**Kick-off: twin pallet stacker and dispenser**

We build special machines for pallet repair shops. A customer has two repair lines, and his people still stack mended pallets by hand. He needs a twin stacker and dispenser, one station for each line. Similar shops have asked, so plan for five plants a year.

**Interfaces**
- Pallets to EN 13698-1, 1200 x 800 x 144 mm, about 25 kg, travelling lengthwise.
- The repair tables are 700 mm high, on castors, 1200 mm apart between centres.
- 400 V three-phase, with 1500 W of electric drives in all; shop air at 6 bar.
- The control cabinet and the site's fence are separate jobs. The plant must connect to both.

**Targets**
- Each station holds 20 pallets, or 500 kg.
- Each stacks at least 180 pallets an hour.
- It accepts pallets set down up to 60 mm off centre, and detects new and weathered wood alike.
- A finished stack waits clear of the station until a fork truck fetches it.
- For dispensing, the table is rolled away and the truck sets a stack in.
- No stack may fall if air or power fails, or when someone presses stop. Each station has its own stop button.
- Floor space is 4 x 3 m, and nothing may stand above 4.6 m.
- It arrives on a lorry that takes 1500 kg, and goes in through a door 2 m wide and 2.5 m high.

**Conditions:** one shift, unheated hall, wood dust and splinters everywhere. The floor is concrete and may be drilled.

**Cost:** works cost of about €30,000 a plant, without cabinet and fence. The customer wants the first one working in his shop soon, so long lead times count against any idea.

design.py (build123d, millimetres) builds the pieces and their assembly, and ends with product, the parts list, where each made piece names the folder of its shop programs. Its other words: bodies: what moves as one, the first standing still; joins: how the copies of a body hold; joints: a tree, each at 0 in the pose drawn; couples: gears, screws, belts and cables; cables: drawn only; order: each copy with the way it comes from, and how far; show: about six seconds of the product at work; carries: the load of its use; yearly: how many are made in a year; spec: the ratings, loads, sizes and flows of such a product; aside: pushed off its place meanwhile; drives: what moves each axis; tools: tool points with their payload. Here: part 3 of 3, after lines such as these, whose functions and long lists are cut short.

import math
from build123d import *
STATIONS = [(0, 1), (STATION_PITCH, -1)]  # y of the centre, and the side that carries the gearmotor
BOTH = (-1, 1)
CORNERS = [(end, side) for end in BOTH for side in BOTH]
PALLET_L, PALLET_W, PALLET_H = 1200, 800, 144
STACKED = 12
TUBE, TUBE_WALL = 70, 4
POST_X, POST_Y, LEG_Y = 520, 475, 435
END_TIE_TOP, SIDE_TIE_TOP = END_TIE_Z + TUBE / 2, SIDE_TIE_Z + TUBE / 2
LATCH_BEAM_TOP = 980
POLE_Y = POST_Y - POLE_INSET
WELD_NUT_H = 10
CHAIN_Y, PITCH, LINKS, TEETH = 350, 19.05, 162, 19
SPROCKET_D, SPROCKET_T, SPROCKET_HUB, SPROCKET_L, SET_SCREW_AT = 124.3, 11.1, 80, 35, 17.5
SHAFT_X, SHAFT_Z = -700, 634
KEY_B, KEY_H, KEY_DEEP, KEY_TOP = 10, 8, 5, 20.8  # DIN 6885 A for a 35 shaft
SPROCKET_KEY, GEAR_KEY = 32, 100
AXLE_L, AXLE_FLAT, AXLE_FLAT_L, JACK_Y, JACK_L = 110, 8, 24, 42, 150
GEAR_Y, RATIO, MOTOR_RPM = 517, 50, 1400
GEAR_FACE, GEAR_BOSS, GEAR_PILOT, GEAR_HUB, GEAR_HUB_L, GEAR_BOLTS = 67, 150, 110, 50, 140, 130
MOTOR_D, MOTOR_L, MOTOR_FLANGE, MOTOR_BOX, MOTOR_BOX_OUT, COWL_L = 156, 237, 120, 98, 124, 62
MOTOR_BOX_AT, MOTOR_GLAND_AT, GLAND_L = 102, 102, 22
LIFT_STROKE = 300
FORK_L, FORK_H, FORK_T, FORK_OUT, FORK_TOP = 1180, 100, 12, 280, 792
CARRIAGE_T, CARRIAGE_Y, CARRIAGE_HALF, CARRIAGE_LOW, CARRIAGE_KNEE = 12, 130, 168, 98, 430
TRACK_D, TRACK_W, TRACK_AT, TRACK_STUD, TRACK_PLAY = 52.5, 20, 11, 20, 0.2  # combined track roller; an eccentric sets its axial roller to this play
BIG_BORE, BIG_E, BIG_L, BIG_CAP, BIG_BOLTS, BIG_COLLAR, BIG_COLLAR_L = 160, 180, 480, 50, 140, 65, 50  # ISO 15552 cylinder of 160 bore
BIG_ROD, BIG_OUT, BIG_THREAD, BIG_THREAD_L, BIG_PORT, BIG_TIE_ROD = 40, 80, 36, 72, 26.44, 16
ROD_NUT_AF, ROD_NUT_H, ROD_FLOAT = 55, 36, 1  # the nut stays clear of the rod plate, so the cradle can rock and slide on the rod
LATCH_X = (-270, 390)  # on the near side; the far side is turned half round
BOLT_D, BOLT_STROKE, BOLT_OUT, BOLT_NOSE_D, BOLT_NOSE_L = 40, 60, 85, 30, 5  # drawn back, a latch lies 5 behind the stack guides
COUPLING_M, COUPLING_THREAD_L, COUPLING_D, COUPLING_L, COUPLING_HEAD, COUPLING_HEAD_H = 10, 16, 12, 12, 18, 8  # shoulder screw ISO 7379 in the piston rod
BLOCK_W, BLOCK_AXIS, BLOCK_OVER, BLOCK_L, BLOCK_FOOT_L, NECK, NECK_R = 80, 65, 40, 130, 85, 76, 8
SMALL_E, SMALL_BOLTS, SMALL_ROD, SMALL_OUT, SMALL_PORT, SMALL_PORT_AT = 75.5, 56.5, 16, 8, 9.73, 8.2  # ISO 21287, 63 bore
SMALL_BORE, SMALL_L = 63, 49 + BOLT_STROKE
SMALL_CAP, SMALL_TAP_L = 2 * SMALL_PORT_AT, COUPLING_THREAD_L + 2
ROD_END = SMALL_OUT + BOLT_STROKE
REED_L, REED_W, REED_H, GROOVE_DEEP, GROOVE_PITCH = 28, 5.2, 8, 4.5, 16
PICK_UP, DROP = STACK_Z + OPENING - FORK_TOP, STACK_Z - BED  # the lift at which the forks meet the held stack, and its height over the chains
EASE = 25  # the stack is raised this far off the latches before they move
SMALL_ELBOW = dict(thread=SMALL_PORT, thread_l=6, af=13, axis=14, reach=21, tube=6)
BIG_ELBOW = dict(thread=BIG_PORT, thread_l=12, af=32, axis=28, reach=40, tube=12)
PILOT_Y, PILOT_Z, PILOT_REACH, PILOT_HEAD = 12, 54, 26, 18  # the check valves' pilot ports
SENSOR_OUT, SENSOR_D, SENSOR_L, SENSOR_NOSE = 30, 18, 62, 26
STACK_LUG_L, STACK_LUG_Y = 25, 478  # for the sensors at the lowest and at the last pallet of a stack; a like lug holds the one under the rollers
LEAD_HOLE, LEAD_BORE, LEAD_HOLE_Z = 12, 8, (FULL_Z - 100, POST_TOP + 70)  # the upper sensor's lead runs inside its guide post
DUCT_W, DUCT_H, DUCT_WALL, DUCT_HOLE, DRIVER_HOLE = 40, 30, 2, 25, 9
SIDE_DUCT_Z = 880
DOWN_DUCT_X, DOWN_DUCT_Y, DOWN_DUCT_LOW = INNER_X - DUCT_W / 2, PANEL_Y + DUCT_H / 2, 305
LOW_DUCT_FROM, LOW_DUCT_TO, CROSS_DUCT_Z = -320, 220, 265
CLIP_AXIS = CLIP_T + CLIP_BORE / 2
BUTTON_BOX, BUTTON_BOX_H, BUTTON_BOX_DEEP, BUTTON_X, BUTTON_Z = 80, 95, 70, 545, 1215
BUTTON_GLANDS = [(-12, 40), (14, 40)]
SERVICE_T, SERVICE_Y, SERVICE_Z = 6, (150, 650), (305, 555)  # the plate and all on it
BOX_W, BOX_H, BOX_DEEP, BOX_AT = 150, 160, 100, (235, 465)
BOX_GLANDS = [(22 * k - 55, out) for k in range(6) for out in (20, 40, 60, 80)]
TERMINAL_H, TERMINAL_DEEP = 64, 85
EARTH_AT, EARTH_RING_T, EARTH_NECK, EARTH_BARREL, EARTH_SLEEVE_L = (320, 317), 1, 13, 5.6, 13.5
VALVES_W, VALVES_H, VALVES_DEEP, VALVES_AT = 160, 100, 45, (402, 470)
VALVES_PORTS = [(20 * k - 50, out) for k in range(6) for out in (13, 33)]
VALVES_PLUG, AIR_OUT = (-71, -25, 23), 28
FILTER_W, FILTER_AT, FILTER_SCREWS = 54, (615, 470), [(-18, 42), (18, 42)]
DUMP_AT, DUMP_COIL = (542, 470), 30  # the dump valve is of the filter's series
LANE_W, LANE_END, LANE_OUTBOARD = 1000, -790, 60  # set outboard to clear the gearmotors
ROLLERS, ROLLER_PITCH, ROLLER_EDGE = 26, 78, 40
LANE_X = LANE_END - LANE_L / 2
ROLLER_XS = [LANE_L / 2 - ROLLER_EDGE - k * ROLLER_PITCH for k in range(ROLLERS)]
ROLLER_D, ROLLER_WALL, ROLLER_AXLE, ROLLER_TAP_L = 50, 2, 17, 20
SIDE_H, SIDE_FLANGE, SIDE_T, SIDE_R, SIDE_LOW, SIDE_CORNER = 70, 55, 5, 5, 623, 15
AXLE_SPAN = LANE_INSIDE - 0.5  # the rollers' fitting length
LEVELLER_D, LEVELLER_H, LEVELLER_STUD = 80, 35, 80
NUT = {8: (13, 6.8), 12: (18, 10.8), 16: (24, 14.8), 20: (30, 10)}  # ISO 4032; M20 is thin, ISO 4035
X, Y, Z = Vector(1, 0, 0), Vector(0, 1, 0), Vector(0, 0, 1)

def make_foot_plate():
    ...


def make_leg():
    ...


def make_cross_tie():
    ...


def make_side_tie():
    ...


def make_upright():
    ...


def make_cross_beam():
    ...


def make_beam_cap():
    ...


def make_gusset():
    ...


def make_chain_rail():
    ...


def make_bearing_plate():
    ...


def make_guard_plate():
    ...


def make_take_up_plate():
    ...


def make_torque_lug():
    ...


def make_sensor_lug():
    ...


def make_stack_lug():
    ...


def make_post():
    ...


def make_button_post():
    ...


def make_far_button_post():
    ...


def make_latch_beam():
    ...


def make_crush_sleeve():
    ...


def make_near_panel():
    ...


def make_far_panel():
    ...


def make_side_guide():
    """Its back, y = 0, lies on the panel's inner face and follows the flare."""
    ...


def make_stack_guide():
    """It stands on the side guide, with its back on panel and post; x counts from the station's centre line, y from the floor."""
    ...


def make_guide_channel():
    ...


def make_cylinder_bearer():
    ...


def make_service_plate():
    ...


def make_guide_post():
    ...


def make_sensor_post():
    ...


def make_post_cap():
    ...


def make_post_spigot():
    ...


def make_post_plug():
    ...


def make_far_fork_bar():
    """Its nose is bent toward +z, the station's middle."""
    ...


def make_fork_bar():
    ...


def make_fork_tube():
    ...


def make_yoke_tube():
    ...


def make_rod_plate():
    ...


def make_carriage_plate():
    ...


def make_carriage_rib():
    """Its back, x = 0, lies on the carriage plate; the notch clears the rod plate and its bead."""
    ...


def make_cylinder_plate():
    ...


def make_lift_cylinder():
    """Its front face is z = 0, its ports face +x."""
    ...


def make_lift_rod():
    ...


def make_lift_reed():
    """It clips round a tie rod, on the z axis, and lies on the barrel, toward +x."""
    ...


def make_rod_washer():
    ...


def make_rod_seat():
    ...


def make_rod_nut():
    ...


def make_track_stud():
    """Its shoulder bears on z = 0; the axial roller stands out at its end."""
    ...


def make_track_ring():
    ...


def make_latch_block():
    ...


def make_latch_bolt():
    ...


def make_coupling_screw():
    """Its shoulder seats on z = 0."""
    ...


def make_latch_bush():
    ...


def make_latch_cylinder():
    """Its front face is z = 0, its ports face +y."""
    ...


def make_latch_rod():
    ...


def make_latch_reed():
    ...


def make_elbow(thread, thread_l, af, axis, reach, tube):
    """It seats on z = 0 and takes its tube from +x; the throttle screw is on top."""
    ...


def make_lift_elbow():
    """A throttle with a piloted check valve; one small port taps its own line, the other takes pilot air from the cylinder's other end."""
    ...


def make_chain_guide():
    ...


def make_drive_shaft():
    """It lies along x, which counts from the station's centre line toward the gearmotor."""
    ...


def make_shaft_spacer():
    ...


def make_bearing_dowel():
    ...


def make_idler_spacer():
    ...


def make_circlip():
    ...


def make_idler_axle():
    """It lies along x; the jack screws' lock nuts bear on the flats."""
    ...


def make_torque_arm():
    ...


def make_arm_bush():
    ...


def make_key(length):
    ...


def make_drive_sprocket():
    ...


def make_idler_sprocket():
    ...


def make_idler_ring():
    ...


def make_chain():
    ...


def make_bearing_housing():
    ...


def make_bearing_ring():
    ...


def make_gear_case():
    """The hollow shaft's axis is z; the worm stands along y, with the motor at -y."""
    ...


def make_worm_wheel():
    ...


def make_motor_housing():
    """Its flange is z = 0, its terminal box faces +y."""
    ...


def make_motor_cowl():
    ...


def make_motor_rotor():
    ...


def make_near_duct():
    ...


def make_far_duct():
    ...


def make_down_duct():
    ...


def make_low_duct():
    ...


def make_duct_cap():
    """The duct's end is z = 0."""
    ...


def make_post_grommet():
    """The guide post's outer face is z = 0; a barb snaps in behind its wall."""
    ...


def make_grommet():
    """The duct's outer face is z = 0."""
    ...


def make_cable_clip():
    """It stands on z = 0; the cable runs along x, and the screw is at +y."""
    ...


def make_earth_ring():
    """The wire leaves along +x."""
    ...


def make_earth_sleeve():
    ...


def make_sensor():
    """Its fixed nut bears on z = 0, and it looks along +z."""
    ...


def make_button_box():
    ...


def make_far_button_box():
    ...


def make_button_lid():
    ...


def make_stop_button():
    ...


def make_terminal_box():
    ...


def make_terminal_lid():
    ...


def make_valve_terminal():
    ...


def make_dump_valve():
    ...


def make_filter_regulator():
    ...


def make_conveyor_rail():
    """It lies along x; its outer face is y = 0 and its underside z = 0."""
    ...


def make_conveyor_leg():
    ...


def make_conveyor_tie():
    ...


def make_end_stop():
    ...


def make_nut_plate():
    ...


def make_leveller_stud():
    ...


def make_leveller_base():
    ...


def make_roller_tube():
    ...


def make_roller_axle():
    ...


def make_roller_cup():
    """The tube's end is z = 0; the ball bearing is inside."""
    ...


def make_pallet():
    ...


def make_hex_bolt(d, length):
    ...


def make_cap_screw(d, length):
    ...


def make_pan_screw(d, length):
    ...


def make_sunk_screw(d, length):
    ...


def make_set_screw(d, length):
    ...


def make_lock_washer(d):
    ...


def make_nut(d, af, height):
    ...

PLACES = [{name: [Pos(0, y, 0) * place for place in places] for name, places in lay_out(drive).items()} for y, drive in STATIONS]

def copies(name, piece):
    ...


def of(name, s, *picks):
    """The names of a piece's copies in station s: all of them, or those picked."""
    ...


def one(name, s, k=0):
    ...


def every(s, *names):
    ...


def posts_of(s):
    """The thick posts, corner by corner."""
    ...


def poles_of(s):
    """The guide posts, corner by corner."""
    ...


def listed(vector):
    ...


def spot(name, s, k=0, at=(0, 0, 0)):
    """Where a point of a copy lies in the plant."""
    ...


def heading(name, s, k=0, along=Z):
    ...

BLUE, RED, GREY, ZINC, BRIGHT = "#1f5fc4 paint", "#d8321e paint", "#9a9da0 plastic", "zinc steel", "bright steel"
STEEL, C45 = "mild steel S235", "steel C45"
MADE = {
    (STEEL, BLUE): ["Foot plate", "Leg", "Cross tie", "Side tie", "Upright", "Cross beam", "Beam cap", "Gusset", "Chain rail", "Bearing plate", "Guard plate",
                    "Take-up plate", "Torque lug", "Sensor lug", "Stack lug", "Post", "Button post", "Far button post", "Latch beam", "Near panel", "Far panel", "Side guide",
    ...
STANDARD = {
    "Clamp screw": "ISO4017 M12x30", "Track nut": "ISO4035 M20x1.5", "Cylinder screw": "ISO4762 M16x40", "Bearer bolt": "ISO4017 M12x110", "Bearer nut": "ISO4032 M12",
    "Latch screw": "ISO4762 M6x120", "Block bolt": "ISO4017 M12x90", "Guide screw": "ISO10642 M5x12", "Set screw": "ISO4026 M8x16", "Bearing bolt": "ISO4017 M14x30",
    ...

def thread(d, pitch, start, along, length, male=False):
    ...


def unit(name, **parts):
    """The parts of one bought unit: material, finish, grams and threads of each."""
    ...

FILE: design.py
PIECES = {
    **{name: {"folder": name.lower().replace(" ", "_").replace("-", "_"), "material": material, "finish": finish} for (material, finish), names in MADE.items() for name in names},
    **{name: {"bought": size} for name, size in STANDARD.items()},
    **unit("weld nut DIN929 M12", Weld_nut=("steel", BLUE, 14, thread(12, 1.75, (0, 0, 0), Z, WELD_NUT_H))),
    **unit("tube end plug for tube 40 x 40 x 3", Post_plug=("polyethylene", "black plastic", 9)),
    **unit("combined track roller 52.5 with stud M20 x 1.5 and adjustable axial roller, sealed",
           Track_stud=("steel", BRIGHT, 270, thread(TRACK_STUD, 1.5, (0, 0, 2 - CARRIAGE_T), -Z, NUT[20][1] + 5, True)), Track_ring=("bearing steel 100Cr6", BRIGHT, 220)),
    **unit("air cylinder ISO 15552 160 x 300, cushioned, 10 bar, with three reed switches 24 V",
           Lift_cylinder=("aluminium", "aluminium", 13500, *[thread(16, 2, (a * BIG_BOLTS / 2, b * BIG_BOLTS / 2, 0), -Z, 24) for a, b in CORNERS],
                          *[thread(BIG_PORT, 1.814, (BIG_E / 2, 0, z), -X, 16) for z in (-BIG_CAP / 2, BIG_CAP / 2 - BIG_L)]),
           Lift_rod=("steel", "chrome", 7500, thread(BIG_THREAD, 2, (0, 0, BIG_OUT), Z, BIG_THREAD_L, True)), Lift_reed=("PA6", "black plastic", 15)),
    **unit("piloted check valve with throttle and bleed button G3/4, push-in elbow for 12 mm tube, 10 bar",
           Lift_elbow=("brass", "nickel", 420, thread(BIG_PORT, 1.814, (0, 0, 0), -Z, BIG_ELBOW["thread_l"], True))),
    **unit("spherical washer DIN 6319 C 37, hardened", Rod_washer=("case-hardened steel", "blackened steel", 190)),
    **unit("seat washer DIN 6319 D 42, hardened", Rod_seat=("case-hardened steel", "blackened steel", 185)),
    **unit("nylon-insert lock nut DIN 985 M36 x 2", Rod_nut=("steel", ZINC, 400, thread(BIG_THREAD, 2, (0, 0, 0), Z, ROD_NUT_H))),
    **unit("steel-backed PTFE plain bush, bore 40, outside 44, 40 long", Latch_bush=("mild steel strip with sintered bronze and PTFE lining", "tin-plated steel", 79)),
    **unit("compact air cylinder ISO 21287 63 x 60, inside thread M10, 10 bar, with two reed switches 24 V",
           Latch_cylinder=("aluminium", "aluminium", 1000, *[thread(SMALL_PORT, 0.907, (0, SMALL_E / 2, z), -Y, 7.5) for z in (-SMALL_PORT_AT, SMALL_PORT_AT - SMALL_L)]),
           Latch_rod=("stainless steel", "stainless steel", 150, thread(COUPLING_M, 1.5, (0, 0, ROD_END), -Z, SMALL_TAP_L)), Latch_reed=("PA6", "black plastic", 5)),
    **unit("shoulder screw 12 x 12, M10, ISO 7379, 12.9", Coupling_screw=("alloy steel 12.9", "blackened steel", 33, thread(COUPLING_M, 1.5, (0, 0, 0), -Z, COUPLING_THREAD_L, True))),
    **unit("push-in elbow with throttle G1/8, 6 mm tube, 10 bar", Latch_elbow=("brass", "nickel", 18, thread(SMALL_PORT, 0.907, (0, 0, 0), -Z, SMALL_ELBOW["thread_l"], True))),
    **unit(f"parallel key DIN6885 A 10 x 8 x {SPROCKET_KEY}, steel C45", Sprocket_key=(C45, BRIGHT, 19)),
    **unit(f"parallel key DIN6885 A 10 x 8 x {GEAR_KEY}, steel C45", Gear_key=(C45, BRIGHT, 61)),
    **unit("sprocket 12B-1, 19 teeth, bore 35, keyway 10", Drive_sprocket=(C45, "steel", 1500, thread(8, 1.25, (SPROCKET_HUB / 2, 0, SET_SCREW_AT), -X, SPROCKET_HUB / 2 - KEY_TOP))),
    **unit("idler sprocket 12B-1, 19 teeth, with sealed ball bearing, bore 20", Idler_sprocket=(C45, "steel", 800), Idler_ring=("bearing steel 100Cr6", BRIGHT, 65)),
    **unit(f"roller chain 12B-1, simplex, straight plates, {LINKS} pitches", Chain=("steel", "blackened steel", 3900)),
    **unit("two-bolt flange ball bearing UCFL207 with grub screws, bore 35", Bearing_housing=("cast iron", BLUE, 1034), Bearing_ring=("bearing steel 100Cr6", BRIGHT, 216)),
    **unit("worm gearbox 090, ratio 50, hollow shaft 35, with motor IEC 80 B14 400 V 750 W 1400 rpm",
           Gear_case=("aluminium", "aluminium", 9000, *[thread(10, 1.5, place.position + Z * side * GEAR_FACE, -side * Z, 18) for side in BOTH for place in PolarLocations(GEAR_BOLTS / 2, 4, 45)]),
           Worm_wheel=("bronze on a cast iron hub", "steel", 3000), Motor_housing=("aluminium", "aluminium", 6200), Motor_cowl=("steel", "#b4b7ba paint", 300), Motor_rotor=("steel", "steel", 4000)),
    **unit("rubber-metal bush 12 x 25 x 18", Arm_bush=("steel sleeves with bonded NR", "black steel", 35)),
    **unit("shaft circlip DIN 471 35 x 1.5, groove 33 x 1.6", Circlip=("spring steel", "blackened spring steel", 4)),
    **unit("spring lock washer M10, DIN 127 B, 10.2 x 18.1 x 2.2", Arm_washer=("spring steel", ZINC, 2.7)),
    **unit("spring lock washer M6, DIN 127 B, 6.1 x 11.8 x 1.6", Earth_washer=("spring steel", ZINC, 0.9)),
    **unit("crimp ring terminal M6, yellow, 4-6 mm2", Earth_ring=("copper, tinned", "tin", 1.9), Earth_sleeve=("PVC", "yellow plastic", 0.2)),
    **unit("thin-walled trunking grommet, hole 25, bore 21, wall 2", Grommet=("rubber", "black rubber", 1.5)),
    **unit("rubber grommet for a 12 mm hole, 12 x 8, 3 mm panel", Post_grommet=("rubber", "black rubber", 1)),
    **unit("end cap for trunking 40 x 30", Duct_cap=("PVC", GREY, 6)),
    **unit("nylon cable clamp for a 10 mm cable, screw M4", Cable_clip=("PA6", "black plastic", 1.5)),
    # Pale and weathered pallets switch it alike; the one at the stop is set to cut off short of the pin, the others to their full range
    **unit("photoelectric sensor M18, diffuse with background suppression, adjustable, range 5 to 120 mm on black, 24 V PNP, with its nuts",
           Sensor=("brass", "nickel", 60, thread(SENSOR_D, 1, (0, 0, 0), Z, SENSOR_NOSE, True)), Sensor_nut=("brass", "nickel", 8, thread(SENSOR_D, 1, (0, 0, 0), Z, 4))),
    **unit("emergency stop station 80 x 95, 40 mm head, 2 NC, 24 V",
           Button_box=("ABS", "white plastic", 140), Far_button_box=("ABS", "white plastic", 140), Button_lid=("ABS", "white plastic", 35), Stop_button=("PA6", "red plastic", 14)),
    **unit("terminal box IP65 150 x 160 with 20 triple-deck terminals, 24 cable glands and a keyed 48-pole socket 400 V 16 A", Terminal_box=("PC", GREY, 1150), Terminal_lid=("PC", GREY, 350)),
    **unit("valve terminal with five bistable 5/2 solenoid valves, four of them behind a regulator, and one 5/3 with vented centre, 24 V 1.5 W, no hand overrides, push-in ports, 10 bar",
           Valve_terminal=("aluminium", "aluminium", 2100)),
    **unit("safety dump and soft-start valve 3/2 G1/2, vents without current, 24 V 3 W, with silencer, 10 bar", Dump_valve=("aluminium", "aluminium", 600)),
    **unit("filter regulator G1/2 with gauge and lockable hand valve, 10 bar", Filter_regulator=("aluminium", "aluminium", 650)),
    **unit("bolt-down levelling foot M16 x 80, base 80 with anchor lug, 1500 kg", Leveller_stud=("zinc steel", ZINC, 189, thread(16, 2, (0, 0, 0), Z, LEVELLER_STUD, True)), Leveller_base=("zinc", "black paint", 400)),
    **unit(f"conveyor roller 50 x 2, galvanised, sealed ball bearings 6003, axle 17 tapped M10, fitting length {AXLE_SPAN}, 160 kg",
           Roller_tube=("steel", ZINC, 2300), Roller_cup=("PA6", "white plastic", 85),
           Roller_axle=("steel", ZINC, 1740, *[thread(10, 1.5, (0, 0, end * AXLE_SPAN / 2), -end * Z, ROLLER_TAP_L) for end in BOTH])),
    **unit("wooden pallet EN 13698-1, 1200 x 800", Pallet=("pine", "pine", 25000)),
}
PIECES["Exit lug"] = {**PIECES["Stack lug"], "finish": RED}  # painted with the conveyor
PIECES["Pallet"]["prop"] = True
PIECES["Circlip"]["flexible"] = True  # pliers open it over the shaft's end

# ================================================================ links, joints and drives
BAR, LATCH_BAR = 6, 2  # the latches move only unloaded; at their pressure they can't be pulled from under a full stack
LIFT_FORCE = round(BAR / 10 * math.pi * BIG_BORE ** 2 / 4, -1)
BOLT_FORCES = [round(bar / 10 * math.pi * (SMALL_BORE ** 2 - SMALL_ROD ** 2) / 4, -1) for bar in 4 * [LATCH_BAR] + [BAR]]  # drawing back
AFTER_SEALS = 0.9
TRANSFER_TORQUE, TRANSFER_SPEED = 184, 6 * MOTOR_RPM / RATIO  # 750 W at 72 % efficiency; 10 m a minute on the chains
PAYLOAD = 500  # twenty pallets
BOLTS = ["near front latch", "near rear latch", "far rear latch", "far front latch", "stop"]
STOP = BOLTS.index("stop")
BOLT_PARTS = ("Latch bolt", "Coupling screw", "Latch rod")
BUTTON_BOXES = ["Button box", "Far button box"]  # by station
BUTTON_TRAVEL = 5
RUN_OUT = PALLET_L / 2 - SHAFT_X  # until the pallet leaves the chains
BOTH_STATIONS = range(len(STATIONS))


def moving_links(s):
    """Each link that moves: its copies, and its joint."""
    n = s + 1

    def joint(kind, piece, k=0, along=Z, **more):
        return {"type": kind, "on": "frame", "at": listed(spot(piece, s, k)), "axis": heading(piece, s, k, along), **more}

    outward = {"axis": listed(-Y)}
    return {
        f"transfer {n}": (every(s, "Drive shaft", "Sprocket key", "Gear key", "Drive sprocket", "Set screw", "Bearing ring", "Shaft spacer", "Circlip", "Worm wheel"),
                          joint("hinge", "Drive shaft", **outward)),
        f"rotor {n}": (of("Motor rotor", s), joint("hinge", "Motor rotor")),
        **{f"idler {n}.{k + 1}": (of("Idler sprocket", s, k), joint("hinge", "Idler sprocket", k, **outward)) for k in range(2)},
        f"lift {n}": (every(s, "Fork bar", "Far fork bar", "Fork tube", "Yoke tube", "Rod plate", "Carriage plate", "Carriage rib", "Track stud", "Track nut",
                            "Lift rod", "Rod washer", "Rod seat", "Rod nut"),
                      joint("slide", "Lift rod", range=[0, LIFT_STROKE])),
        **{f"track roller {n}.{k + 1}": (of("Track ring", s, k), joint("hinge", "Track ring", k, on=f"lift {n}")) for k in range(8)},
        **{f"{bolt} {n}": ([one(name, s, k) for name in BOLT_PARTS], joint("slide", "Latch bolt", k, -Z, range=[0, BOLT_STROKE])) for k, bolt in enumerate(BOLTS)},
        f"button {n}": (of("Stop button", s), joint("slide", "Stop button", 0, -Z, range=[0, BUTTON_TRAVEL], holds_by=every(s, "Stop button", BUTTON_BOXES[s]))),
        **{f"roller {n}.{k + 1}": (of("Roller tube", s, k) + of("Roller cup", s, 2 * k, 2 * k + 1), joint("hinge", "Roller tube", k, **outward)) for k in range(ROLLERS)},
    }


def latches(value):
    return {f"{bolt} {s + 1}": value for s in BOTH_STATIONS for bolt in BOLTS[:STOP]}


def stacks(value):
    return {f"stack {s + 1}": value for s in BOTH_STATIONS}


def lifts(value):
    rolled = {f"track roller {s + 1}.{k + 1}": math.degrees(2 * value / TRACK_D) for s in BOTH_STATIONS for k in range(8)}
    return {**{f"lift {s + 1}": value for s in BOTH_STATIONS}, **rolled}


LOAD = {
    **{f"stack {s + 1}": (of("Pallet", s, *range(1, STACKED)), {"type": "slide", "on": "frame", "at": listed(spot("Pallet", s, 1)), "axis": listed(Z), "range": [-PALLET_H, EASE],
                                                                "loose": True, "after": {**latches(BOLT_STROKE), "lowest pallets": -DROP}}) for s in BOTH_STATIONS},
    "lowest pallets": (of("Pallet", 1, 0), {"type": "slide", "on": "frame", "at": listed(spot("Pallet", 1)), "axis": listed(Z), "range": [-DROP, EASE],
                                            "loose": True, "after": {**stacks(EASE), **latches(BOLT_STROKE)}}),
    "run out": (of("Pallet", 0, 0), {"type": "slide", "on": "lowest pallets", "at": listed(spot("Pallet", 0)), "axis": listed(-X), "range": [0, RUN_OUT],
                                     "loose": True, "after": {**latches(BOLT_STROKE), "lowest pallets": -DROP, "stop 1": BOLT_STROKE}}),
}
LINKS_THAT_MOVE = {**moving_links(0), **moving_links(1), **LOAD}


def drives(s):
    n = s + 1
    return [
        {"joint": f"transfer {n}", "by": every(s, "Motor housing", "Motor rotor"), "rated": TRANSFER_TORQUE, "peak": 2 * TRANSFER_TORQUE, "speed": TRANSFER_SPEED},
        {"joint": f"lift {n}", "by": every(s, "Lift cylinder", "Lift rod"), "rated": round(AFTER_SEALS * LIFT_FORCE), "peak": LIFT_FORCE, "speed": 125},
        *[{"joint": f"{bolt} {n}", "by": of("Latch cylinder", s, k) + of("Latch rod", s, k), "rated": round(AFTER_SEALS * BOLT_FORCES[k]), "peak": BOLT_FORCES[k], "speed": 120}
          for k, bolt in enumerate(BOLTS)],
    ]


def couples(s):
    n = s + 1
    return [
        {"follows": f"rotor {n}", "drive": f"transfer {n}", "ratio": RATIO, "between": every(s, "Motor rotor", "Worm wheel"), "unit": True},
        *[{"follows": f"idler {n}.{k + 1}", "drive": f"transfer {n}", "between": of("Idler sprocket", s, k) + of("Drive sprocket", s, k), "belt": one("Chain", s, k)} for k in range(2)],
    ]

def joins(s):
    """All welds are MAG fillets, laid before painting."""
    def pairs(kind, a, b, picks):
        return [[one(a, s, i), one(b, s, j), kind] for i, j in picks]

    alike = [(k, k) for k in range(4)]
    by_end, by_side = [(k, k // 2) for k in range(4)], [(k, k % 2) for k in range(4)]
    crossing = [(i, j) for i in range(2) for j in range(2)]
    inner = BOTH.index(STATIONS[s][1])
    panels, forks = every(s, "Near panel", "Far panel"), every(s, "Fork bar", "Far fork bar")
    return [
        *pairs("weld", "Leg", "Foot plate", alike), *pairs("weld", "Leg", "Cross tie", by_end), *pairs("weld", "Leg", "Side tie", by_side), *pairs("weld", "Leg", "Cross beam", by_end),
        *pairs("weld", "Cross tie", "Side tie", [(2 + i, j) for i, j in crossing]),
        *pairs("weld", "Upright", "Cross tie", by_end), *pairs("weld", "Upright", "Cross beam", by_end),
        *pairs("weld", "Beam cap", "Cross beam", by_end), *pairs("weld", "Gusset", "Cross beam", by_end), *pairs("weld", "Gusset", "Leg", alike),
        *pairs("weld", "Chain rail", "Cross beam", crossing),
        *pairs("weld", "Guide channel", "Cross tie", [(k, 2 + end) for k, end in by_end]), *pairs("weld", "Guide channel", "Cylinder bearer", by_end),
        *[[plate, one("Cross beam", s, 0), "weld"] for plate in every(s, "Bearing plate", "Guard plate")],
        *[[plate, one("Cross beam", s, 1), "weld"] for plate in of("Take-up plate", s)],
        *pairs("weld", "Sensor lug", "Cross beam", alike[:2]), *pairs("weld", "Torque lug", "Leg", [(0, inner)]),
        *pairs("weld", "Stack lug", "Latch beam", [(0, inner)]), *pairs("weld", "Stack lug", "Sensor post", [(1, 0)]),
        *pairs("weld", "Crush sleeve", "Latch beam", [(k, k // 4) for k in range(8)]),
        *pairs("weld", "Crush sleeve", "Cross beam", [(8 + k, end) for k, end in by_end]), *pairs("weld", "Crush sleeve", "Cylinder bearer", [(12 + k, end) for k, end in by_end]),
        *pairs("weld", "Service plate", "Leg", [(0, 3)]), *pairs("weld", "Service plate", "Upright", [(0, 3)]),
        *[[post, other, "weld"] for k, post in enumerate(posts_of(s))
          for other in (one("Cross beam", s, k // 2), one("Latch beam", s, k % 2), panels[k % 2], one("Stack guide", s, k), *of("Weld nut", s, 2 * k, 2 * k + 1))],
        *pairs("weld", "Stack guide", "Side guide", by_side),
        *[[panel, other, "weld"] for name in ("Latch beam", "Side guide") for panel, other in zip(panels, of(name, s))],
        *[[collar, pole, "weld"] for k, pole in enumerate(poles_of(s)) for collar in of("Post cap", s, k) + of("Post spigot", s, 2 * k, 2 * k + 1)],
        *[[plug, pole, "press"] for plug, pole in zip(of("Post plug", s), poles_of(s))],
        *[[fork, other, "weld"] for k, fork in enumerate(forks) for other in of("Fork tube", s, k) + of("Yoke tube", s)],
        *pairs("weld", "Carriage rib", "Carriage plate", by_side), *pairs("weld", "Carriage rib", "Yoke tube", by_end),
        *pairs("weld", "Yoke tube", "Rod plate", [(0, 0), (1, 0)]), *pairs("weld", "Carriage plate", "Rod plate", [(0, 0), (1, 0)]),
        *pairs("press", "Latch bush", "Latch block", [(k, k // 2) for k in range(2 * len(BOLTS))]), *pairs("press", "Arm bush", "Torque arm", alike[:1]),
        *pairs("weld", "Conveyor leg", "Nut plate", alike), *pairs("weld", "Conveyor leg", "Conveyor tie", by_end), *pairs("weld", "Conveyor leg", "Conveyor rail", by_side),
        *pairs("weld", "End stop", "Conveyor rail", crossing[:2]), *pairs("weld", "Exit lug", "Conveyor rail", [(0, inner)]),
        *pairs("press", "Bearing dowel", "Bearing plate", by_end),
        *[[cap, duct, "press"] for cap, duct in zip(of("Duct cap", s), every(s, "Near duct", "Far duct"))],
        *pairs("rests", "Pallet", "Pallet", [(k + 1, k) for k in range(1, STACKED - 1)]),
    ]


# ================================================================ tubes and cables
AIR, LEAD, PALE, POWER, EARTH = "#9cc3e6 plastic", "dark grey plastic", "white plastic", "black rubber", "#9acd32 plastic"
BEND = 4  # radius, in diameters


def run(d, finish, *corners):
    """A tube or cable along straight runs, with rounded corners."""
    points = [Vector(*corner) for corner in corners]
    ways = [(b - a).normalized() for a, b in zip(points, points[1:])]
    through = [(points[0], ways[0])]
    for point, before, after in zip(points[1:], ways, ways[1:]):
        back = BEND * d * math.tan(math.radians(before.get_angle(after)) / 2)
        if back > 0.1:
            through += [(point - before * back, before), (point + after * back, after)]
    return {"d": d, "finish": finish, "through": [["frame", listed(point), listed(way)] for point, way in through + [(points[-1], ways[-1])]]}


def harness(s):
    y0, drive = STATIONS[s]
    beside_post = y0 + drive * (POST_Y + TUBE / 2 + 3)
    ports = iter([spot("Valve terminal", s, 0, (y, 13 - VALVES_H / 2, out)) for y, out in VALVES_PORTS])
    glands = iter([spot("Terminal box", s, 0, (y, -TERMINAL_H / 2, out)) for y, out in BOX_GLANDS])

    def gate(d, y, z):
        """Under the service plate, and up into the next free valve port, or through the next gland to its terminal."""
        end, inside = (next(ports), 13) if d in (SMALL_ELBOW["tube"], BIG_ELBOW["tube"]) else (next(glands), (BOX_H - TERMINAL_H) / 2 + GLAND_L)
        return [(end.X, y0 + y, z), end - Z * (inside + 3 * d), end]

    def side_way(d, side, x, across, up, y):
        """In through the side duct's grommet, along it, down the rear leg, and on to the gate."""
        lane, z, down, low = y0 + side * (DOWN_DUCT_Y + across), SIDE_DUCT_Z + up, DOWN_DUCT_X + up, CROSS_DUCT_Z - across
        return [(x, y0 + side * (POST_Y + TUBE - 1.1 * up), z), (x, lane, z), (down, lane, z), (down, lane, low), (down, y0 + y, low), *gate(d, y, low)]

    def low_way(d, start, x, across, up, y):
        """In under the front beam, along the far side tie, and on to the gate."""
        lane, z = y0 + LEG_Y + across, SIDE_TIE_TOP + DUCT_H / 2 + up
        return [(start.X, start.Y, z), (x, start.Y, z), (x, lane, z), (LOW_DUCT_TO + 60, lane, z), (DOWN_DUCT_X - 70, y0 + y, z - 20), *gate(d, y, z - 20)]

    def tube_start(k, port):
        elbow = 2 * k + port
        return [spot("Latch elbow", s, elbow, (x, 0, SMALL_ELBOW["axis"])) for x in (SMALL_ELBOW["reach"] - 9, 70 + 10 * port)]

    def reed_start(k, way):
        return [spot("Latch reed", s, k, (0, -SMALL_E / 2 - 1.75, way * (REED_L / 2 + z))) for z in (0, 15)]

    def sensor_start(k):
        return [spot("Sensor", s, k, (0, 0, SENSOR_NOSE - SENSOR_L - z)) for z in (-8, 30)]

    def latch_tubes(k, across, y):
        side, x = BOTH[k // 2], spot("Latch block", s, k).X
        for port, up in enumerate((0, 6.2)):
            start = tube_start(k, port)
            yield run(6, AIR, *start, start[1] - Z * 130, *side_way(6, side, x, across, up, y + up * -side))

    def latch_reeds(k, across, y):
        """Both leads leave toward the cylinder's middle."""
        side, x = BOTH[k // 2], spot("Latch block", s, k).X
        for end, way in enumerate(BOTH):
            start = reed_start(2 * k + end, way)
            yield run(3, LEAD, *start, start[1] - Z * 100, *side_way(3, side, x + 1.7 * side * way, across + 1.6 * side * way, -5.5, y + 3.2 * end))

    def stop_reed(end):
        start = reed_start(2 * STOP + end, -1)
        return run(3, LEAD, *start, *low_way(3, start[1], -444 + 4 * end, 1 - 3.5 * end, 6, 310 - 4 * end))

    def stop_tube(port):
        start = tube_start(STOP, port)
        return run(6, AIR, *start, *low_way(6, start[1], -450 - 7 * port, 1 + 7 * port, -3, 335 + 7 * port))

    def lift_tube(port):
        start = spot("Lift elbow", s, port, (BIG_ELBOW["reach"] - 18, 0, BIG_ELBOW["axis"]))
        z, y = 290 + 40 * port, 370 + 14 * port
        return run(12, AIR, start, (start.X, y0, z), (300, y0, z), (380 - 20 * port, y0 + y, 205), *gate(12, y, 205))

    def pilot_tube(side):
        return run(6, AIR, *[spot("Lift elbow", s, port, (PILOT_REACH - 10, way * side * PILOT_Y, PILOT_Z)) for port, way in enumerate(BOTH)])

    def lift_reed(k):
        start, out = [spot("Lift reed", s, k, (11, y, 0)) for y in (10, 30)]
        x, z, y = 125 + 5 * k, 300 + 5 * k, 235 + 5 * k
        return run(3, LEAD, start, out, (x, out.Y, out.Z), (x, out.Y, z), (300, out.Y, z), (400, y0 + y, 220), *gate(3, y, 220))

    def button_lead(k):
        start = spot(BUTTON_BOXES[s], s, 0, (drive * BUTTON_GLANDS[k][0], -BUTTON_BOX_H / 2 - 2, BUTTON_GLANDS[k][1]))
        return run(5, PALE, start, start - Z * (230 + 15 * k), *side_way(5, -drive, rear_grommet(-drive) + 5.6 * BOTH[k], 6, -3 * BOTH[k], 255 + 6 * k))

    def rear_grommet(side):
        return max(-side * x for x in LATCH_X)

    def stack_lead(k, *way):
        """From a sensor to the latch beam, along its outer face, and into the duct."""
        x, z = rear_grommet(drive), LATCH_BEAM_TOP - TUBE / 2
        return run(4, LEAD, *sensor_start(2 + k), *way, (Vector(way[-1]).X, beside_post, z), (x + 45 * BOTH[k], beside_post, z), (x + 45 * BOTH[k], y0 + drive * (POST_Y + TUBE), z - 30),
                   *side_way(4, drive, x + 5.6 * BOTH[k], 6, -3 * BOTH[k], 268 + 5 * k))

    def full_lead():
        """In at the guide post's upper hole, out at its lower one, and down the thick post."""
        tail, y, (upper, lower) = sensor_start(3)[1], y0 + drive * POLE_Y, LEAD_HOLE_Z
        return stack_lead(1, (tail.X, tail.Y, upper), (tail.X, y, upper), (POST_X, y, upper), (POST_X, y, lower), (tail.X, y, lower), (tail.X, beside_post, lower - 20), (POST_X, beside_post, lower - 120))

    def dump_lead():
        start, end = spot("Dump valve", s, 0, (0, 10 - FILTER_W / 2, 2 * AIR_OUT + DUMP_COIL / 2)), next(glands)
        return run(5, LEAD, start, (start.X, start.Y, SERVICE_Z[0] + 30), (end.X, end.Y, SERVICE_Z[0] + 30), end)

    def rear_sensor():
        start, end = sensor_start(1), next(glands)
        return run(4, LEAD, *start, (end.X, start[1].Y, SERVICE_Z[0]), (end.X, end.Y, SERVICE_Z[0]), end)

    def exit_lead():
        """Up onto the rail's flange, along it under the rollers, and down to the low duct."""
        start = sensor_start(4)
        tail, y, z, down = start[1], start[1].Y + drive * (STACK_LUG_L + SIDE_FLANGE / 2), SIDE_LOW + SIDE_T + 2, LANE_END - 60
        return run(4, LEAD, *start, tail + X * 40, (tail.X + 40, tail.Y, z), (tail.X + 80, y, z), (down - 40, y, z), (down, tail.Y, z),
                   *low_way(4, Vector(down, tail.Y, z), -472, 8, 10.5, 228))

    def valve_lead():
        start, end = spot("Valve terminal", s, 0, Vector(VALVES_PLUG) + Y * 10), next(glands)
        return run(5, LEAD, start, (start.X, start.Y, SERVICE_Z[0] + 20), (end.X, end.Y, SERVICE_Z[0] + 20), end)

    def motor_cable():
        """Down under the fan, through both clips, and along the low duct."""
        start = spot("Motor housing", s, 0, (0, MOTOR_GLAND_AT, -MOTOR_BOX_AT - MOTOR_BOX / 2 - 4))
        front, side = [spot("Cable clip", s, k, (0, 0, CLIP_AXIS)) for k in range(2)]
        rise = front.X + 95
        return run(10, POWER, start, (start.X, start.Y, front.Z), front - X * 120, front + X * 50, (rise, front.Y, side.Z), (rise + 30 * (1 + drive), side.Y, side.Z),
                   (LOW_DUCT_TO + 60, side.Y, side.Z), (DOWN_DUCT_X - 70, y0 + 280, side.Z), *gate(10, 280, side.Z))

    def earth_lead():
        start, end = spot("Earth ring", s, 0, (EARTH_NECK + 2, 0, EARTH_BARREL / 2)), next(glands)
        return run(3.5, EARTH, start, start - Z * 45, (end.X, end.Y, start.Z - 45), end)

    return [
        *latch_tubes(0, -6, 295), *latch_tubes(1, 0.3, 312), stop_tube(0), stop_tube(1), *latch_tubes(3, -6, 362), *latch_tubes(2, 0.3, 380), lift_tube(0), lift_tube(1),
        pilot_tube(-1), pilot_tube(1),
        run(12, AIR, spot("Valve terminal", s, 0, (VALVES_W / 2 - 12, 0, AIR_OUT)), spot("Dump valve", s, 0, (12 - FILTER_W / 2, 0, AIR_OUT))),
        run(12, AIR, spot("Dump valve", s, 0, (FILTER_W / 2 - 12, 0, AIR_OUT)), spot("Filter regulator", s, 0, (12 - FILTER_W / 2, 0, AIR_OUT))),
        exit_lead(), rear_sensor(), lift_reed(0), lift_reed(1), lift_reed(2), *latch_reeds(0, -6, 238), *latch_reeds(1, 0.3, 245), button_lead(0), button_lead(1),
        stack_lead(0, sensor_start(2)[1] - Z * 30), full_lead(),
        motor_cable(), run(4, LEAD, *sensor_start(0), *low_way(4, sensor_start(0)[1], -465, 8, 6, 300)), stop_reed(0), stop_reed(1),
        *latch_reeds(3, -6, 345), valve_lead(), *latch_reeds(2, 0.3, 352), earth_lead(), dump_lead(),
    ]


# ================================================================ order of assembly
def put(copies, way, travel):
    return {"put": copies, "from": listed(way), "travel": travel}


def group(name, steps, way, travel):
    return [{"group": name, "steps": steps}, put([f"@{name}"], way, travel)]


def fit(names, s, travel, picks=(), along=Z):
    """Steps that bring each copy in along its own axis; the parts of one unit go in together."""
    names, steps = [names] if isinstance(names, str) else names, {}
    for k in picks or range(len(PLACES[s][names[0]])):
        steps.setdefault(tuple(heading(names[0], s, k, along)), []).extend(one(name, s, k) for name in names)
    return [put(copies, way, travel) for way, copies in steps.items()]


def frame_steps(s):
    return [
        {"put": of("Foot plate", s)}, put(of("Leg", s), Z, 50), put(of("Cross tie", s, 0, 1), Z, 500), put(of("Side tie", s), Z, 450), put(of("Cross tie", s, 2, 3), Z, 100),
        put(of("Guide channel", s), Z, 200), put(of("Cylinder bearer", s), Z, 260), put(of("Upright", s), Z, 50), put(of("Cross beam", s), Z, 50),
        *fit("Crush sleeve", s, 80, range(8, 16)), *fit("Gusset", s, 100, along=X), *fit("Beam cap", s, 30), put(of("Chain rail", s), Z, 100),
        put(every(s, "Bearing plate", "Guard plate", "Torque lug") + of("Sensor lug", s, 0), -X, 50),
        put(every(s, "Take-up plate", "Service plate") + of("Sensor lug", s, 1), X, 50),
        put(posts_of(s), Z, 50), put(of("Latch beam", s), Z, 560), *fit("Crush sleeve", s, 80, range(8)), put(of("Stack lug", s, 0), Z, 50),
        put(of("Near panel", s), Y, 100), put(of("Far panel", s), -Y, 100), *fit("Side guide", s, 100, along=Y), *fit("Stack guide", s, 100, along=-X), *fit("Weld nut", s, 30),
    ]


def bolt_unit_steps(s, k, way, travel):
    """The bolt is hooked on the rod while that is in the open, and both go into the block from behind."""
    return group(f"{BOLTS[k]} {s + 1}", [
        {"put": of("Latch block", s, k)}, *fit("Latch bush", s, 90, [2 * k + 1]), *fit("Latch bush", s, 50, [2 * k]),
        *group(f"{BOLTS[k]} cylinder {s + 1}", [
            {"put": of("Latch cylinder", s, k) + of("Latch rod", s, k) + of("Latch reed", s, 2 * k, 2 * k + 1)},
            *fit("Coupling screw", s, 30, [k]), *fit("Latch bolt", s, 40, [k], X), *fit("Latch elbow", s, 20, [2 * k, 2 * k + 1]),
        ], heading("Latch block", s, k, -Z), BLOCK_L + BOLT_OUT + 10),
        *fit("Latch screw", s, 130, range(4 * k, 4 * k + 4)),
    ], way, travel) + fit("Block bolt", s, 100, [2 * k, 2 * k + 1])


def lift_steps(s):
    return [
        *group(f"lift cylinder {s + 1}", [
            {"put": every(s, "Lift cylinder", "Lift rod", "Lift reed")}, put(of("Cylinder plate", s), Z, 170), *fit("Cylinder screw", s, 50), *fit("Lift elbow", s, 30),
            *fit("Rod washer", s, 80), *fit("Rod seat", s, 80),
        ], Z, 700),
        *fit("Bearer bolt", s, 120), *fit("Bearer nut", s, 40),
        *group(f"cradle {s + 1}", [
            {"put": of("Rod plate", s)}, put(of("Carriage plate", s), -Z, 50), put(of("Yoke tube", s), Z, 50), *fit("Carriage rib", s, 200, along=X),
            put(of("Fork bar", s), -Y, 50), put(of("Far fork bar", s), Y, 50), put(of("Fork tube", s), Z, 110),
            *fit(["Track stud", "Track ring"], s, 40), *fit("Track nut", s, 30),
        ], Z, 620),
        *fit("Rod nut", s, 80),
    ]


def drive_steps(s):
    """The shaft comes up into its slots until the bearings meet their dowels; these are bolted before the gearmotor goes on."""
    outward = Y * STATIONS[s][1]
    return [
        *fit("Bearing dowel", s, 30),
        *group(f"drive {s + 1}", [
            {"put": of("Drive shaft", s)}, *fit("Sprocket key", s, 20), *fit("Drive sprocket", s, 290, along=-Z), *fit("Set screw", s, 30), *fit(["Bearing housing", "Bearing ring"], s, 230),
        ], -Z, 220),
        *fit("Bearing bolt", s, 40), *fit("Shaft spacer", s, 190), *fit("Gear key", s, 20),
        *group(f"gearmotor {s + 1}", [
            {"put": every(s, "Gear case", "Worm wheel", "Motor housing", "Motor cowl", "Motor rotor")},
            *group(f"torque arm {s + 1}", [{"put": of("Torque arm", s)}, *fit("Arm bush", s, 30)], -outward, 30), *fit("Arm washer", s, 10), *fit("Arm screw", s, 35),
        ], outward, 180),
        *fit("Circlip", s, 20), *fit("Arm pin", s, 40),
    ]


def transfer_steps(s):
    return [
        put(of("Chain guide", s), Z, 30), *fit("Guide screw", s, 20), *drive_steps(s),
        put(every(s, "Idler sprocket", "Idler ring"), Z, 130), put(of("Idler spacer", s), Z, 90), put(of("Idler axle", s, 0), -Y, 120), put(of("Idler axle", s, 1), Y, 120),
        *[step for k in range(4) for step in group(f"jack {s + 1}.{k + 1}", [{"put": of("Jack screw", s, k)}, *fit("Jack nut", s, JACK_L, [k], -Z)], X, 160)],
        {"put": of("Chain", s), "in_place": "wound"},
    ]


def guide_post_steps(s, k):
    pole = poles_of(s)[k]
    for_sensor = [put(of("Stack lug", s, 1), X, 30), *fit("Post grommet", s, 20)] if pole in of("Sensor post", s) else []
    return group(f"guide post {s + 1}.{k + 1}", [
        {"put": [pole]}, *fit("Post cap", s, 60, [k], Y), *fit("Post spigot", s, 60, [2 * k, 2 * k + 1], Y), *for_sensor, put(of("Post plug", s, k), Z, 30),
    ], Z, 400)


def station_steps(s):
    return [
        *frame_steps(s), *transfer_steps(s), *bolt_unit_steps(s, STOP, -Z, 200), *lift_steps(s),
        *[step for k in range(STOP) for step in bolt_unit_steps(s, k, Z, 50)],
        *[step for k in range(4) for step in guide_post_steps(s, k)], *fit("Clamp screw", s, 40),
        *fit("Sensor", s, 40, range(4), -Z), *fit("Sensor nut", s, 35, range(4)),
        put(of("Near duct", s), -Y, 90), put(of("Far duct", s), Y, 90), put(of("Down duct", s, 0), -Y, 160), put(of("Down duct", s, 1), Y, 160), *fit("Low duct", s, 50, along=Y),
        *fit("Duct screw", s, 45, (0, 1, 2, 3, 8, 9)),
        *[{"put": of("Duct screw", s, *picks), "path": [listed(-45 * X), listed(500 * side * Y)]} for side, picks in zip(BOTH, ((4, 5, 10), (6, 7, 11)))],
        *[{"put": of("Duct cap", s, k), "path": [listed(-20 * X), listed(500 * side * Y)]} for k, side in enumerate(BOTH)],
        *fit("Grommet", s, 20), *[{"put": of(name, s, k), "path": [listed(30 * Z), listed(500 * way)]} for name in ("Cable clip", "Clip screw") for k, way in enumerate((-X, Y))],
        *fit(["Earth ring", "Earth sleeve"], s, 20), *fit("Earth washer", s, 20), *fit("Earth screw", s, 25),
        *fit([BUTTON_BOXES[s], "Stop button"], s, 30), *fit("Button screw", s, 80), *fit("Button lid", s, 30),
        put(every(s, "Terminal box", "Valve terminal", "Dump valve", "Filter regulator"), X, 30), *fit("Service screw", s, 100), *fit("Terminal lid", s, 30),
    ]


def conveyor_steps(s):
    return [
        {"put": of("Conveyor leg", s)}, put(of("Nut plate", s), -Z, 20), put(of("Conveyor tie", s), X, 70), put(of("Conveyor rail", s), Z, 50), put(of("End stop", s), -X, 50),
        *fit("Exit lug", s, 30, along=Y), *fit("Sensor", s, 40, [4], -Z), *fit("Sensor nut", s, 35, [4]),
        *[step for k in range(4) for step in group(f"foot {s + 1}.{k + 1}", [{"put": of("Leveller stud", s, k) + of("Leveller base", s, k)}, put(of("Leveller nut", s, k), Z, 90)], -Z, 90)],
        *[put(of("Roller tube", s, k) + of("Roller cup", s, 2 * k, 2 * k + 1) + of("Roller axle", s, k), Z, 80) for k in range(ROLLERS)], *fit("Roller bolt", s, 30),
    ]


ROLLED = {f"roller 1.{k + 1}": min(PALLET_L, RUN_OUT + PALLET_L / 2 + LANE_X + x) for k, x in enumerate(ROLLER_XS)}


if __name__ == "__main__":
    assembly = Compound(children=[
        *copies("Foot plate", make_foot_plate()),  # Foot plate
        *copies("Leg", make_leg()),  # Leg
        *copies("Cross tie", make_cross_tie()),  # Cross tie
        *copies("Side tie", make_side_tie()),  # Side tie
        *copies("Upright", make_upright()),  # Upright
        *copies("Cross beam", make_cross_beam()),  # Cross beam
        *copies("Beam cap", make_beam_cap()),  # Beam cap
        *copies("Gusset", make_gusset()),  # Gusset
        *copies("Chain rail", make_chain_rail()),  # Chain rail
        *copies("Bearing plate", make_bearing_plate()),  # Bearing plate
        *copies("Guard plate", make_guard_plate()),  # Guard plate
        *copies("Take-up plate", make_take_up_plate()),  # Take-up plate
        *copies("Torque lug", make_torque_lug()),  # Torque lug
        *copies("Sensor lug", make_sensor_lug()),  # Sensor lug
        *copies("Stack lug", make_stack_lug()),  # Stack lug
        *copies("Post", make_post()),  # Post
        *copies("Button post", make_button_post()),  # Button post
        *copies("Far button post", make_far_button_post()),  # Far button post
        *copies("Weld nut", make_nut(12, 19, WELD_NUT_H)),  # Weld nut
        *copies("Latch beam", make_latch_beam()),  # Latch beam
        *copies("Near panel", make_near_panel()),  # Near panel
        *copies("Far panel", make_far_panel()),  # Far panel
        *copies("Side guide", make_side_guide()),  # Side guide
        *copies("Stack guide", make_stack_guide()),  # Stack guide
        *copies("Guide channel", make_guide_channel()),  # Guide channel
        *copies("Cylinder bearer", make_cylinder_bearer()),  # Cylinder bearer
        *copies("Crush sleeve", make_crush_sleeve()),  # Crush sleeve
        *copies("Service plate", make_service_plate()),  # Service plate
        *copies("Guide post", make_guide_post()),  # Guide post
        *copies("Sensor post", make_sensor_post()),  # Sensor post
        *copies("Post cap", make_post_cap()),  # Post cap
        *copies("Post spigot", make_post_spigot()),  # Post spigot
        *copies("Post plug", make_post_plug()),  # Post plug
        *copies("Post grommet", make_post_grommet()),  # Post grommet
        *copies("Clamp screw", make_hex_bolt(12, 30)),  # Clamp screw
        *copies("Fork bar", make_fork_bar()),  # Fork bar
        *copies("Far fork bar", make_far_fork_bar()),  # Far fork bar
        *copies("Fork tube", make_fork_tube()),  # Fork tube
        *copies("Yoke tube", make_yoke_tube()),  # Yoke tube
        *copies("Rod plate", make_rod_plate()),  # Rod plate
        *copies("Carriage plate", make_carriage_plate()),  # Carriage plate
        *copies("Carriage rib", make_carriage_rib()),  # Carriage rib
        *copies("Track stud", make_track_stud()),  # Track stud
        *copies("Track ring", make_track_ring()),  # Track ring
        *copies("Track nut", make_nut(20, *NUT[20])),  # Track nut
        *copies("Cylinder plate", make_cylinder_plate()),  # Cylinder plate
        *copies("Lift cylinder", make_lift_cylinder()),  # Lift cylinder
        *copies("Lift rod", make_lift_rod()),  # Lift rod
        *copies("Lift reed", make_lift_reed()),  # Lift reed
        *copies("Lift elbow", make_lift_elbow()),  # Lift elbow
        *copies("Rod washer", make_rod_washer()),  # Rod washer
        *copies("Rod seat", make_rod_seat()),  # Rod seat
        *copies("Rod nut", make_rod_nut()),  # Rod nut
        *copies("Cylinder screw", make_cap_screw(16, 40)),  # Cylinder screw
        *copies("Bearer bolt", make_hex_bolt(12, 110)),  # Bearer bolt
        *copies("Bearer nut", make_nut(12, *NUT[12])),  # Bearer nut
        *copies("Latch block", make_latch_block()),  # Latch block
        *copies("Latch bush", make_latch_bush()),  # Latch bush
        *copies("Latch bolt", make_latch_bolt()),  # Latch bolt
        *copies("Latch cylinder", make_latch_cylinder()),  # Latch cylinder
        *copies("Latch rod", make_latch_rod()),  # Latch rod
        *copies("Coupling screw", make_coupling_screw()),  # Coupling screw
        *copies("Latch reed", make_latch_reed()),  # Latch reed
        *copies("Latch elbow", make_elbow(**SMALL_ELBOW)),  # Latch elbow
        *copies("Latch screw", make_cap_screw(6, 120)),  # Latch screw
        *copies("Block bolt", make_hex_bolt(12, 90)),  # Block bolt
        *copies("Chain guide", make_chain_guide()),  # Chain guide
        *copies("Guide screw", make_sunk_screw(5, 12)),  # Guide screw
        *copies("Drive shaft", make_drive_shaft()),  # Drive shaft
        *copies("Sprocket key", make_key(SPROCKET_KEY)),  # Sprocket key
        *copies("Gear key", make_key(GEAR_KEY)),  # Gear key
        *copies("Drive sprocket", make_drive_sprocket()),  # Drive sprocket
        *copies("Set screw", make_set_screw(8, 16)),  # Set screw
        *copies("Bearing housing", make_bearing_housing()),  # Bearing housing
        *copies("Bearing ring", make_bearing_ring()),  # Bearing ring
        *copies("Bearing dowel", make_bearing_dowel()),  # Bearing dowel
        *copies("Bearing bolt", make_hex_bolt(14, 30)),  # Bearing bolt
        *copies("Shaft spacer", make_shaft_spacer()),  # Shaft spacer
        *copies("Circlip", make_circlip()),  # Circlip
        *copies("Gear case", make_gear_case()),  # Gear case
        *copies("Worm wheel", make_worm_wheel()),  # Worm wheel
        *copies("Motor housing", make_motor_housing()),  # Motor housing
        *copies("Motor cowl", make_motor_cowl()),  # Motor cowl
        *copies("Motor rotor", make_motor_rotor()),  # Motor rotor
        *copies("Torque arm", make_torque_arm()),  # Torque arm
        *copies("Arm bush", make_arm_bush()),  # Arm bush
        *copies("Arm washer", make_lock_washer(10)),  # Arm washer
        *copies("Arm screw", make_hex_bolt(10, 25)),  # Arm screw
        *copies("Arm pin", make_hex_bolt(12, 30)),  # Arm pin
        *copies("Idler sprocket", make_idler_sprocket()),  # Idler sprocket
        *copies("Idler ring", make_idler_ring()),  # Idler ring
        *copies("Idler spacer", make_idler_spacer()),  # Idler spacer
        *copies("Idler axle", make_idler_axle()),  # Idler axle
        *copies("Jack screw", make_hex_bolt(8, JACK_L)),  # Jack screw
        *copies("Jack nut", make_nut(8, *NUT[8])),  # Jack nut
        *copies("Chain", make_chain()),  # Chain
        *copies("Sensor", make_sensor()),  # Sensor
        *copies("Sensor nut", make_nut(SENSOR_D, 24, 4)),  # Sensor nut
        *copies("Near duct", make_near_duct()),  # Near duct
        *copies("Far duct", make_far_duct()),  # Far duct
        *copies("Duct cap", make_duct_cap()),  # Duct cap
        *copies("Down duct", make_down_duct()),  # Down duct
        *copies("Low duct", make_low_duct()),  # Low duct
        *copies("Duct screw", make_pan_screw(4, 6)),  # Duct screw
        *copies("Grommet", make_grommet()),  # Grommet
        *copies("Cable clip", make_cable_clip()),  # Cable clip
        *copies("Clip screw", make_pan_screw(4, 6)),  # Clip screw
        *copies("Earth ring", make_earth_ring()),  # Earth ring
        *copies("Earth sleeve", make_earth_sleeve()),  # Earth sleeve
        *copies("Earth washer", make_lock_washer(6)),  # Earth washer
        *copies("Earth screw", make_cap_screw(6, 10)),  # Earth screw
        *copies("Button box", make_button_box()),  # Button box
        *copies("Far button box", make_far_button_box()),  # Far button box
        *copies("Button lid", make_button_lid()),  # Button lid
        *copies("Stop button", make_stop_button()),  # Stop button
        *copies("Button screw", make_pan_screw(4, 8)),  # Button screw
        *copies("Terminal box", make_terminal_box()),  # Terminal box
        *copies("Terminal lid", make_terminal_lid()),  # Terminal lid
        *copies("Valve terminal", make_valve_terminal()),  # Valve terminal
        *copies("Dump valve", make_dump_valve()),  # Dump valve
        *copies("Filter regulator", make_filter_regulator()),  # Filter regulator
        *copies("Service screw", make_cap_screw(5, 10)),  # Service screw
        *copies("Conveyor rail", make_conveyor_rail()),  # Conveyor rail
        *copies("Conveyor leg", make_conveyor_leg()),  # Conveyor leg
        *copies("Conveyor tie", make_conveyor_tie()),  # Conveyor tie
        *copies("End stop", make_end_stop()),  # End stop
        *copies("Exit lug", make_stack_lug()),  # Exit lug
        *copies("Nut plate", make_nut_plate()),  # Nut plate
        *copies("Leveller stud", make_leveller_stud()),  # Leveller stud
        *copies("Leveller base", make_leveller_base()),  # Leveller base
        *copies("Leveller nut", make_nut(16, *NUT[16])),  # Leveller nut
        *copies("Roller tube", make_roller_tube()),  # Roller tube
        *copies("Roller axle", make_roller_axle()),  # Roller axle
        *copies("Roller cup", make_roller_cup()),  # Roller cup
        *copies("Roller bolt", make_hex_bolt(10, 20)),  # Roller bolt
        *copies("Pallet", make_pallet()),  # Pallet
    ])


product = {
    "name": "Twin pallet stacker and dispenser",
    "yearly": 5,
    "pieces": PIECES,
    "bodies": {"frame": of("Leg", 0), **{name: members for name, (members, _) in LINKS_THAT_MOVE.items()}},
    "joins": joins(0) + joins(1),
    "joints": [{"name": name, "moves": name, **joint} for name, (_, joint) in LINKS_THAT_MOVE.items()],
    "couples": couples(0) + couples(1),
    "drives": drives(0) + drives(1),
    "tools": [{"on": one("Fork bar", s), "at": [0, y, FORK_TOP], "payload_kg": PAYLOAD} for s, (y, _) in enumerate(STATIONS)],
    # The cabinet (PLC, safety relay, starters, 24 V 5 A supply) stands apart; its cable plugs into the keyed socket on each terminal box.
    # 400 V three-phase, 1.9 A (10 A starting): motor breaker 1.6 to 2.5 A > reversing starter > socket > terminals > 4G1.5 cable > gearmotor.
    # Earth: socket > earth terminals > the motor's green-yellow core, and a lead of its own to the screw on the service plate.
    # 24 V DC, 1 A, fused at 2 A: PLC outputs > socket > terminals > multi-core lead > twelve solenoids of 1.5 W (two for each latch, the stop and the lift);
    # safety relay > socket > terminals > a lead of its own > the dump valve's coil, 3 W.
    # 24 V inputs, one lead each to the terminals: ten bolt reeds (out and back), three lift reeds, and five sensors (entry, stop, magazine empty, magazine full, exit clear).
    # Interlocks: the lift moves only with all four latches reported out or all four back, and the chains only with the lift down and the stop at one of its ends.
    # The rollers hold one stack: the next is run out only when the exit sensor reports them clear, and the stop rises only after its own sensor is clear.
    # The coils that draw the latches back are wired through a relay that only the two upper lift reeds close.
    # Stop button: two NC channels, one lead each, to the safety relay, which drops the starter, the solenoids and the dump valve.
    # That vents every tube; the bistable valves stay as they are, so no bolt is driven, and the check valves in the lift cylinder's ports shut and hold it.
    # For service the bleed buttons on these let the lift down and empty its cylinder.
    # Chains and lift are open: the site's fence or light curtain is wired to the same relay, and is no part of the plant.
    # Air, 6 bar: plug > filter regulator > dump valve > valve terminal (2 bar for the latches) > two tubes to each cylinder; two pilot tubes join the check valves.
    "cables": harness(0) + harness(1),
    # Each weldment is painted before anything is screwed to it; tubes, cables and floor anchors follow last and have no step
    "order": [
        *station_steps(0), *group("second station", station_steps(1), Y, 500),
        *[step for s in BOTH_STATIONS for step in group(f"conveyor {s + 1}", conveyor_steps(s), -X, 300)],
        *[{**put(of("Pallet", s, 0), Z, 200), "aside": {one(name, s, k): heading(name, s, k, -Z * BOLT_STROKE) for name in BOLT_PARTS for k in range(STOP)}} for s in BOTH_STATIONS],
        *[put([one("Pallet", s, k) for s in BOTH_STATIONS], Z, 200) for k in range(1, STACKED)],
    ],
    "show": [
        {"move": {**lifts(PICK_UP), "transfer 2": 360}, "seconds": 0.9},
        {"move": {**lifts(PICK_UP + EASE), **stacks(EASE), "lowest pallets": EASE}, "seconds": 0.2},
        {"move": {**latches(BOLT_STROKE), "stop 1": BOLT_STROKE, "stop 2": BOLT_STROKE}, "seconds": 0.5},
        {"move": {**lifts(PICK_UP + EASE - PALLET_H), **stacks(EASE - PALLET_H), "lowest pallets": EASE - PALLET_H}, "seconds": 0.8},
        {"move": latches(0), "seconds": 0.5},
        {"move": {**lifts(PICK_UP - PALLET_H), **stacks(-PALLET_H), "lowest pallets": -PALLET_H}, "seconds": 0.2},
        {"move": {**lifts(PICK_UP - DROP), "lowest pallets": -DROP}, "seconds": 0.6},
        {"move": lifts(0), "seconds": 0.2},
        {"move": {"transfer 1": 360 * RUN_OUT / (TEETH * PITCH), "run out": RUN_OUT, **{name: math.degrees(2 * length / ROLLER_D) for name, length in ROLLED.items() if length > 0}}, "seconds": 2.5, "steady": True},
    ],
    "carries": [{"on": of("Latch bolt", s, *range(STOP)), "newtons": 9.81 * PAYLOAD} for s in BOTH_STATIONS],
    "spec": {"grams": 1340000, "volts": 400, "watts": 1500,
             "flows": [{"of": "air", "bar": BAR, "in": listed(spot("Filter regulator", s, 0, (FILTER_W / 2 + 17, 0, AIR_OUT))),
                        "out": listed(spot("Filter regulator", s, 0, (3 - FILTER_W / 2, 0, AIR_OUT))), "bore": 8} for s in BOTH_STATIONS]},
}
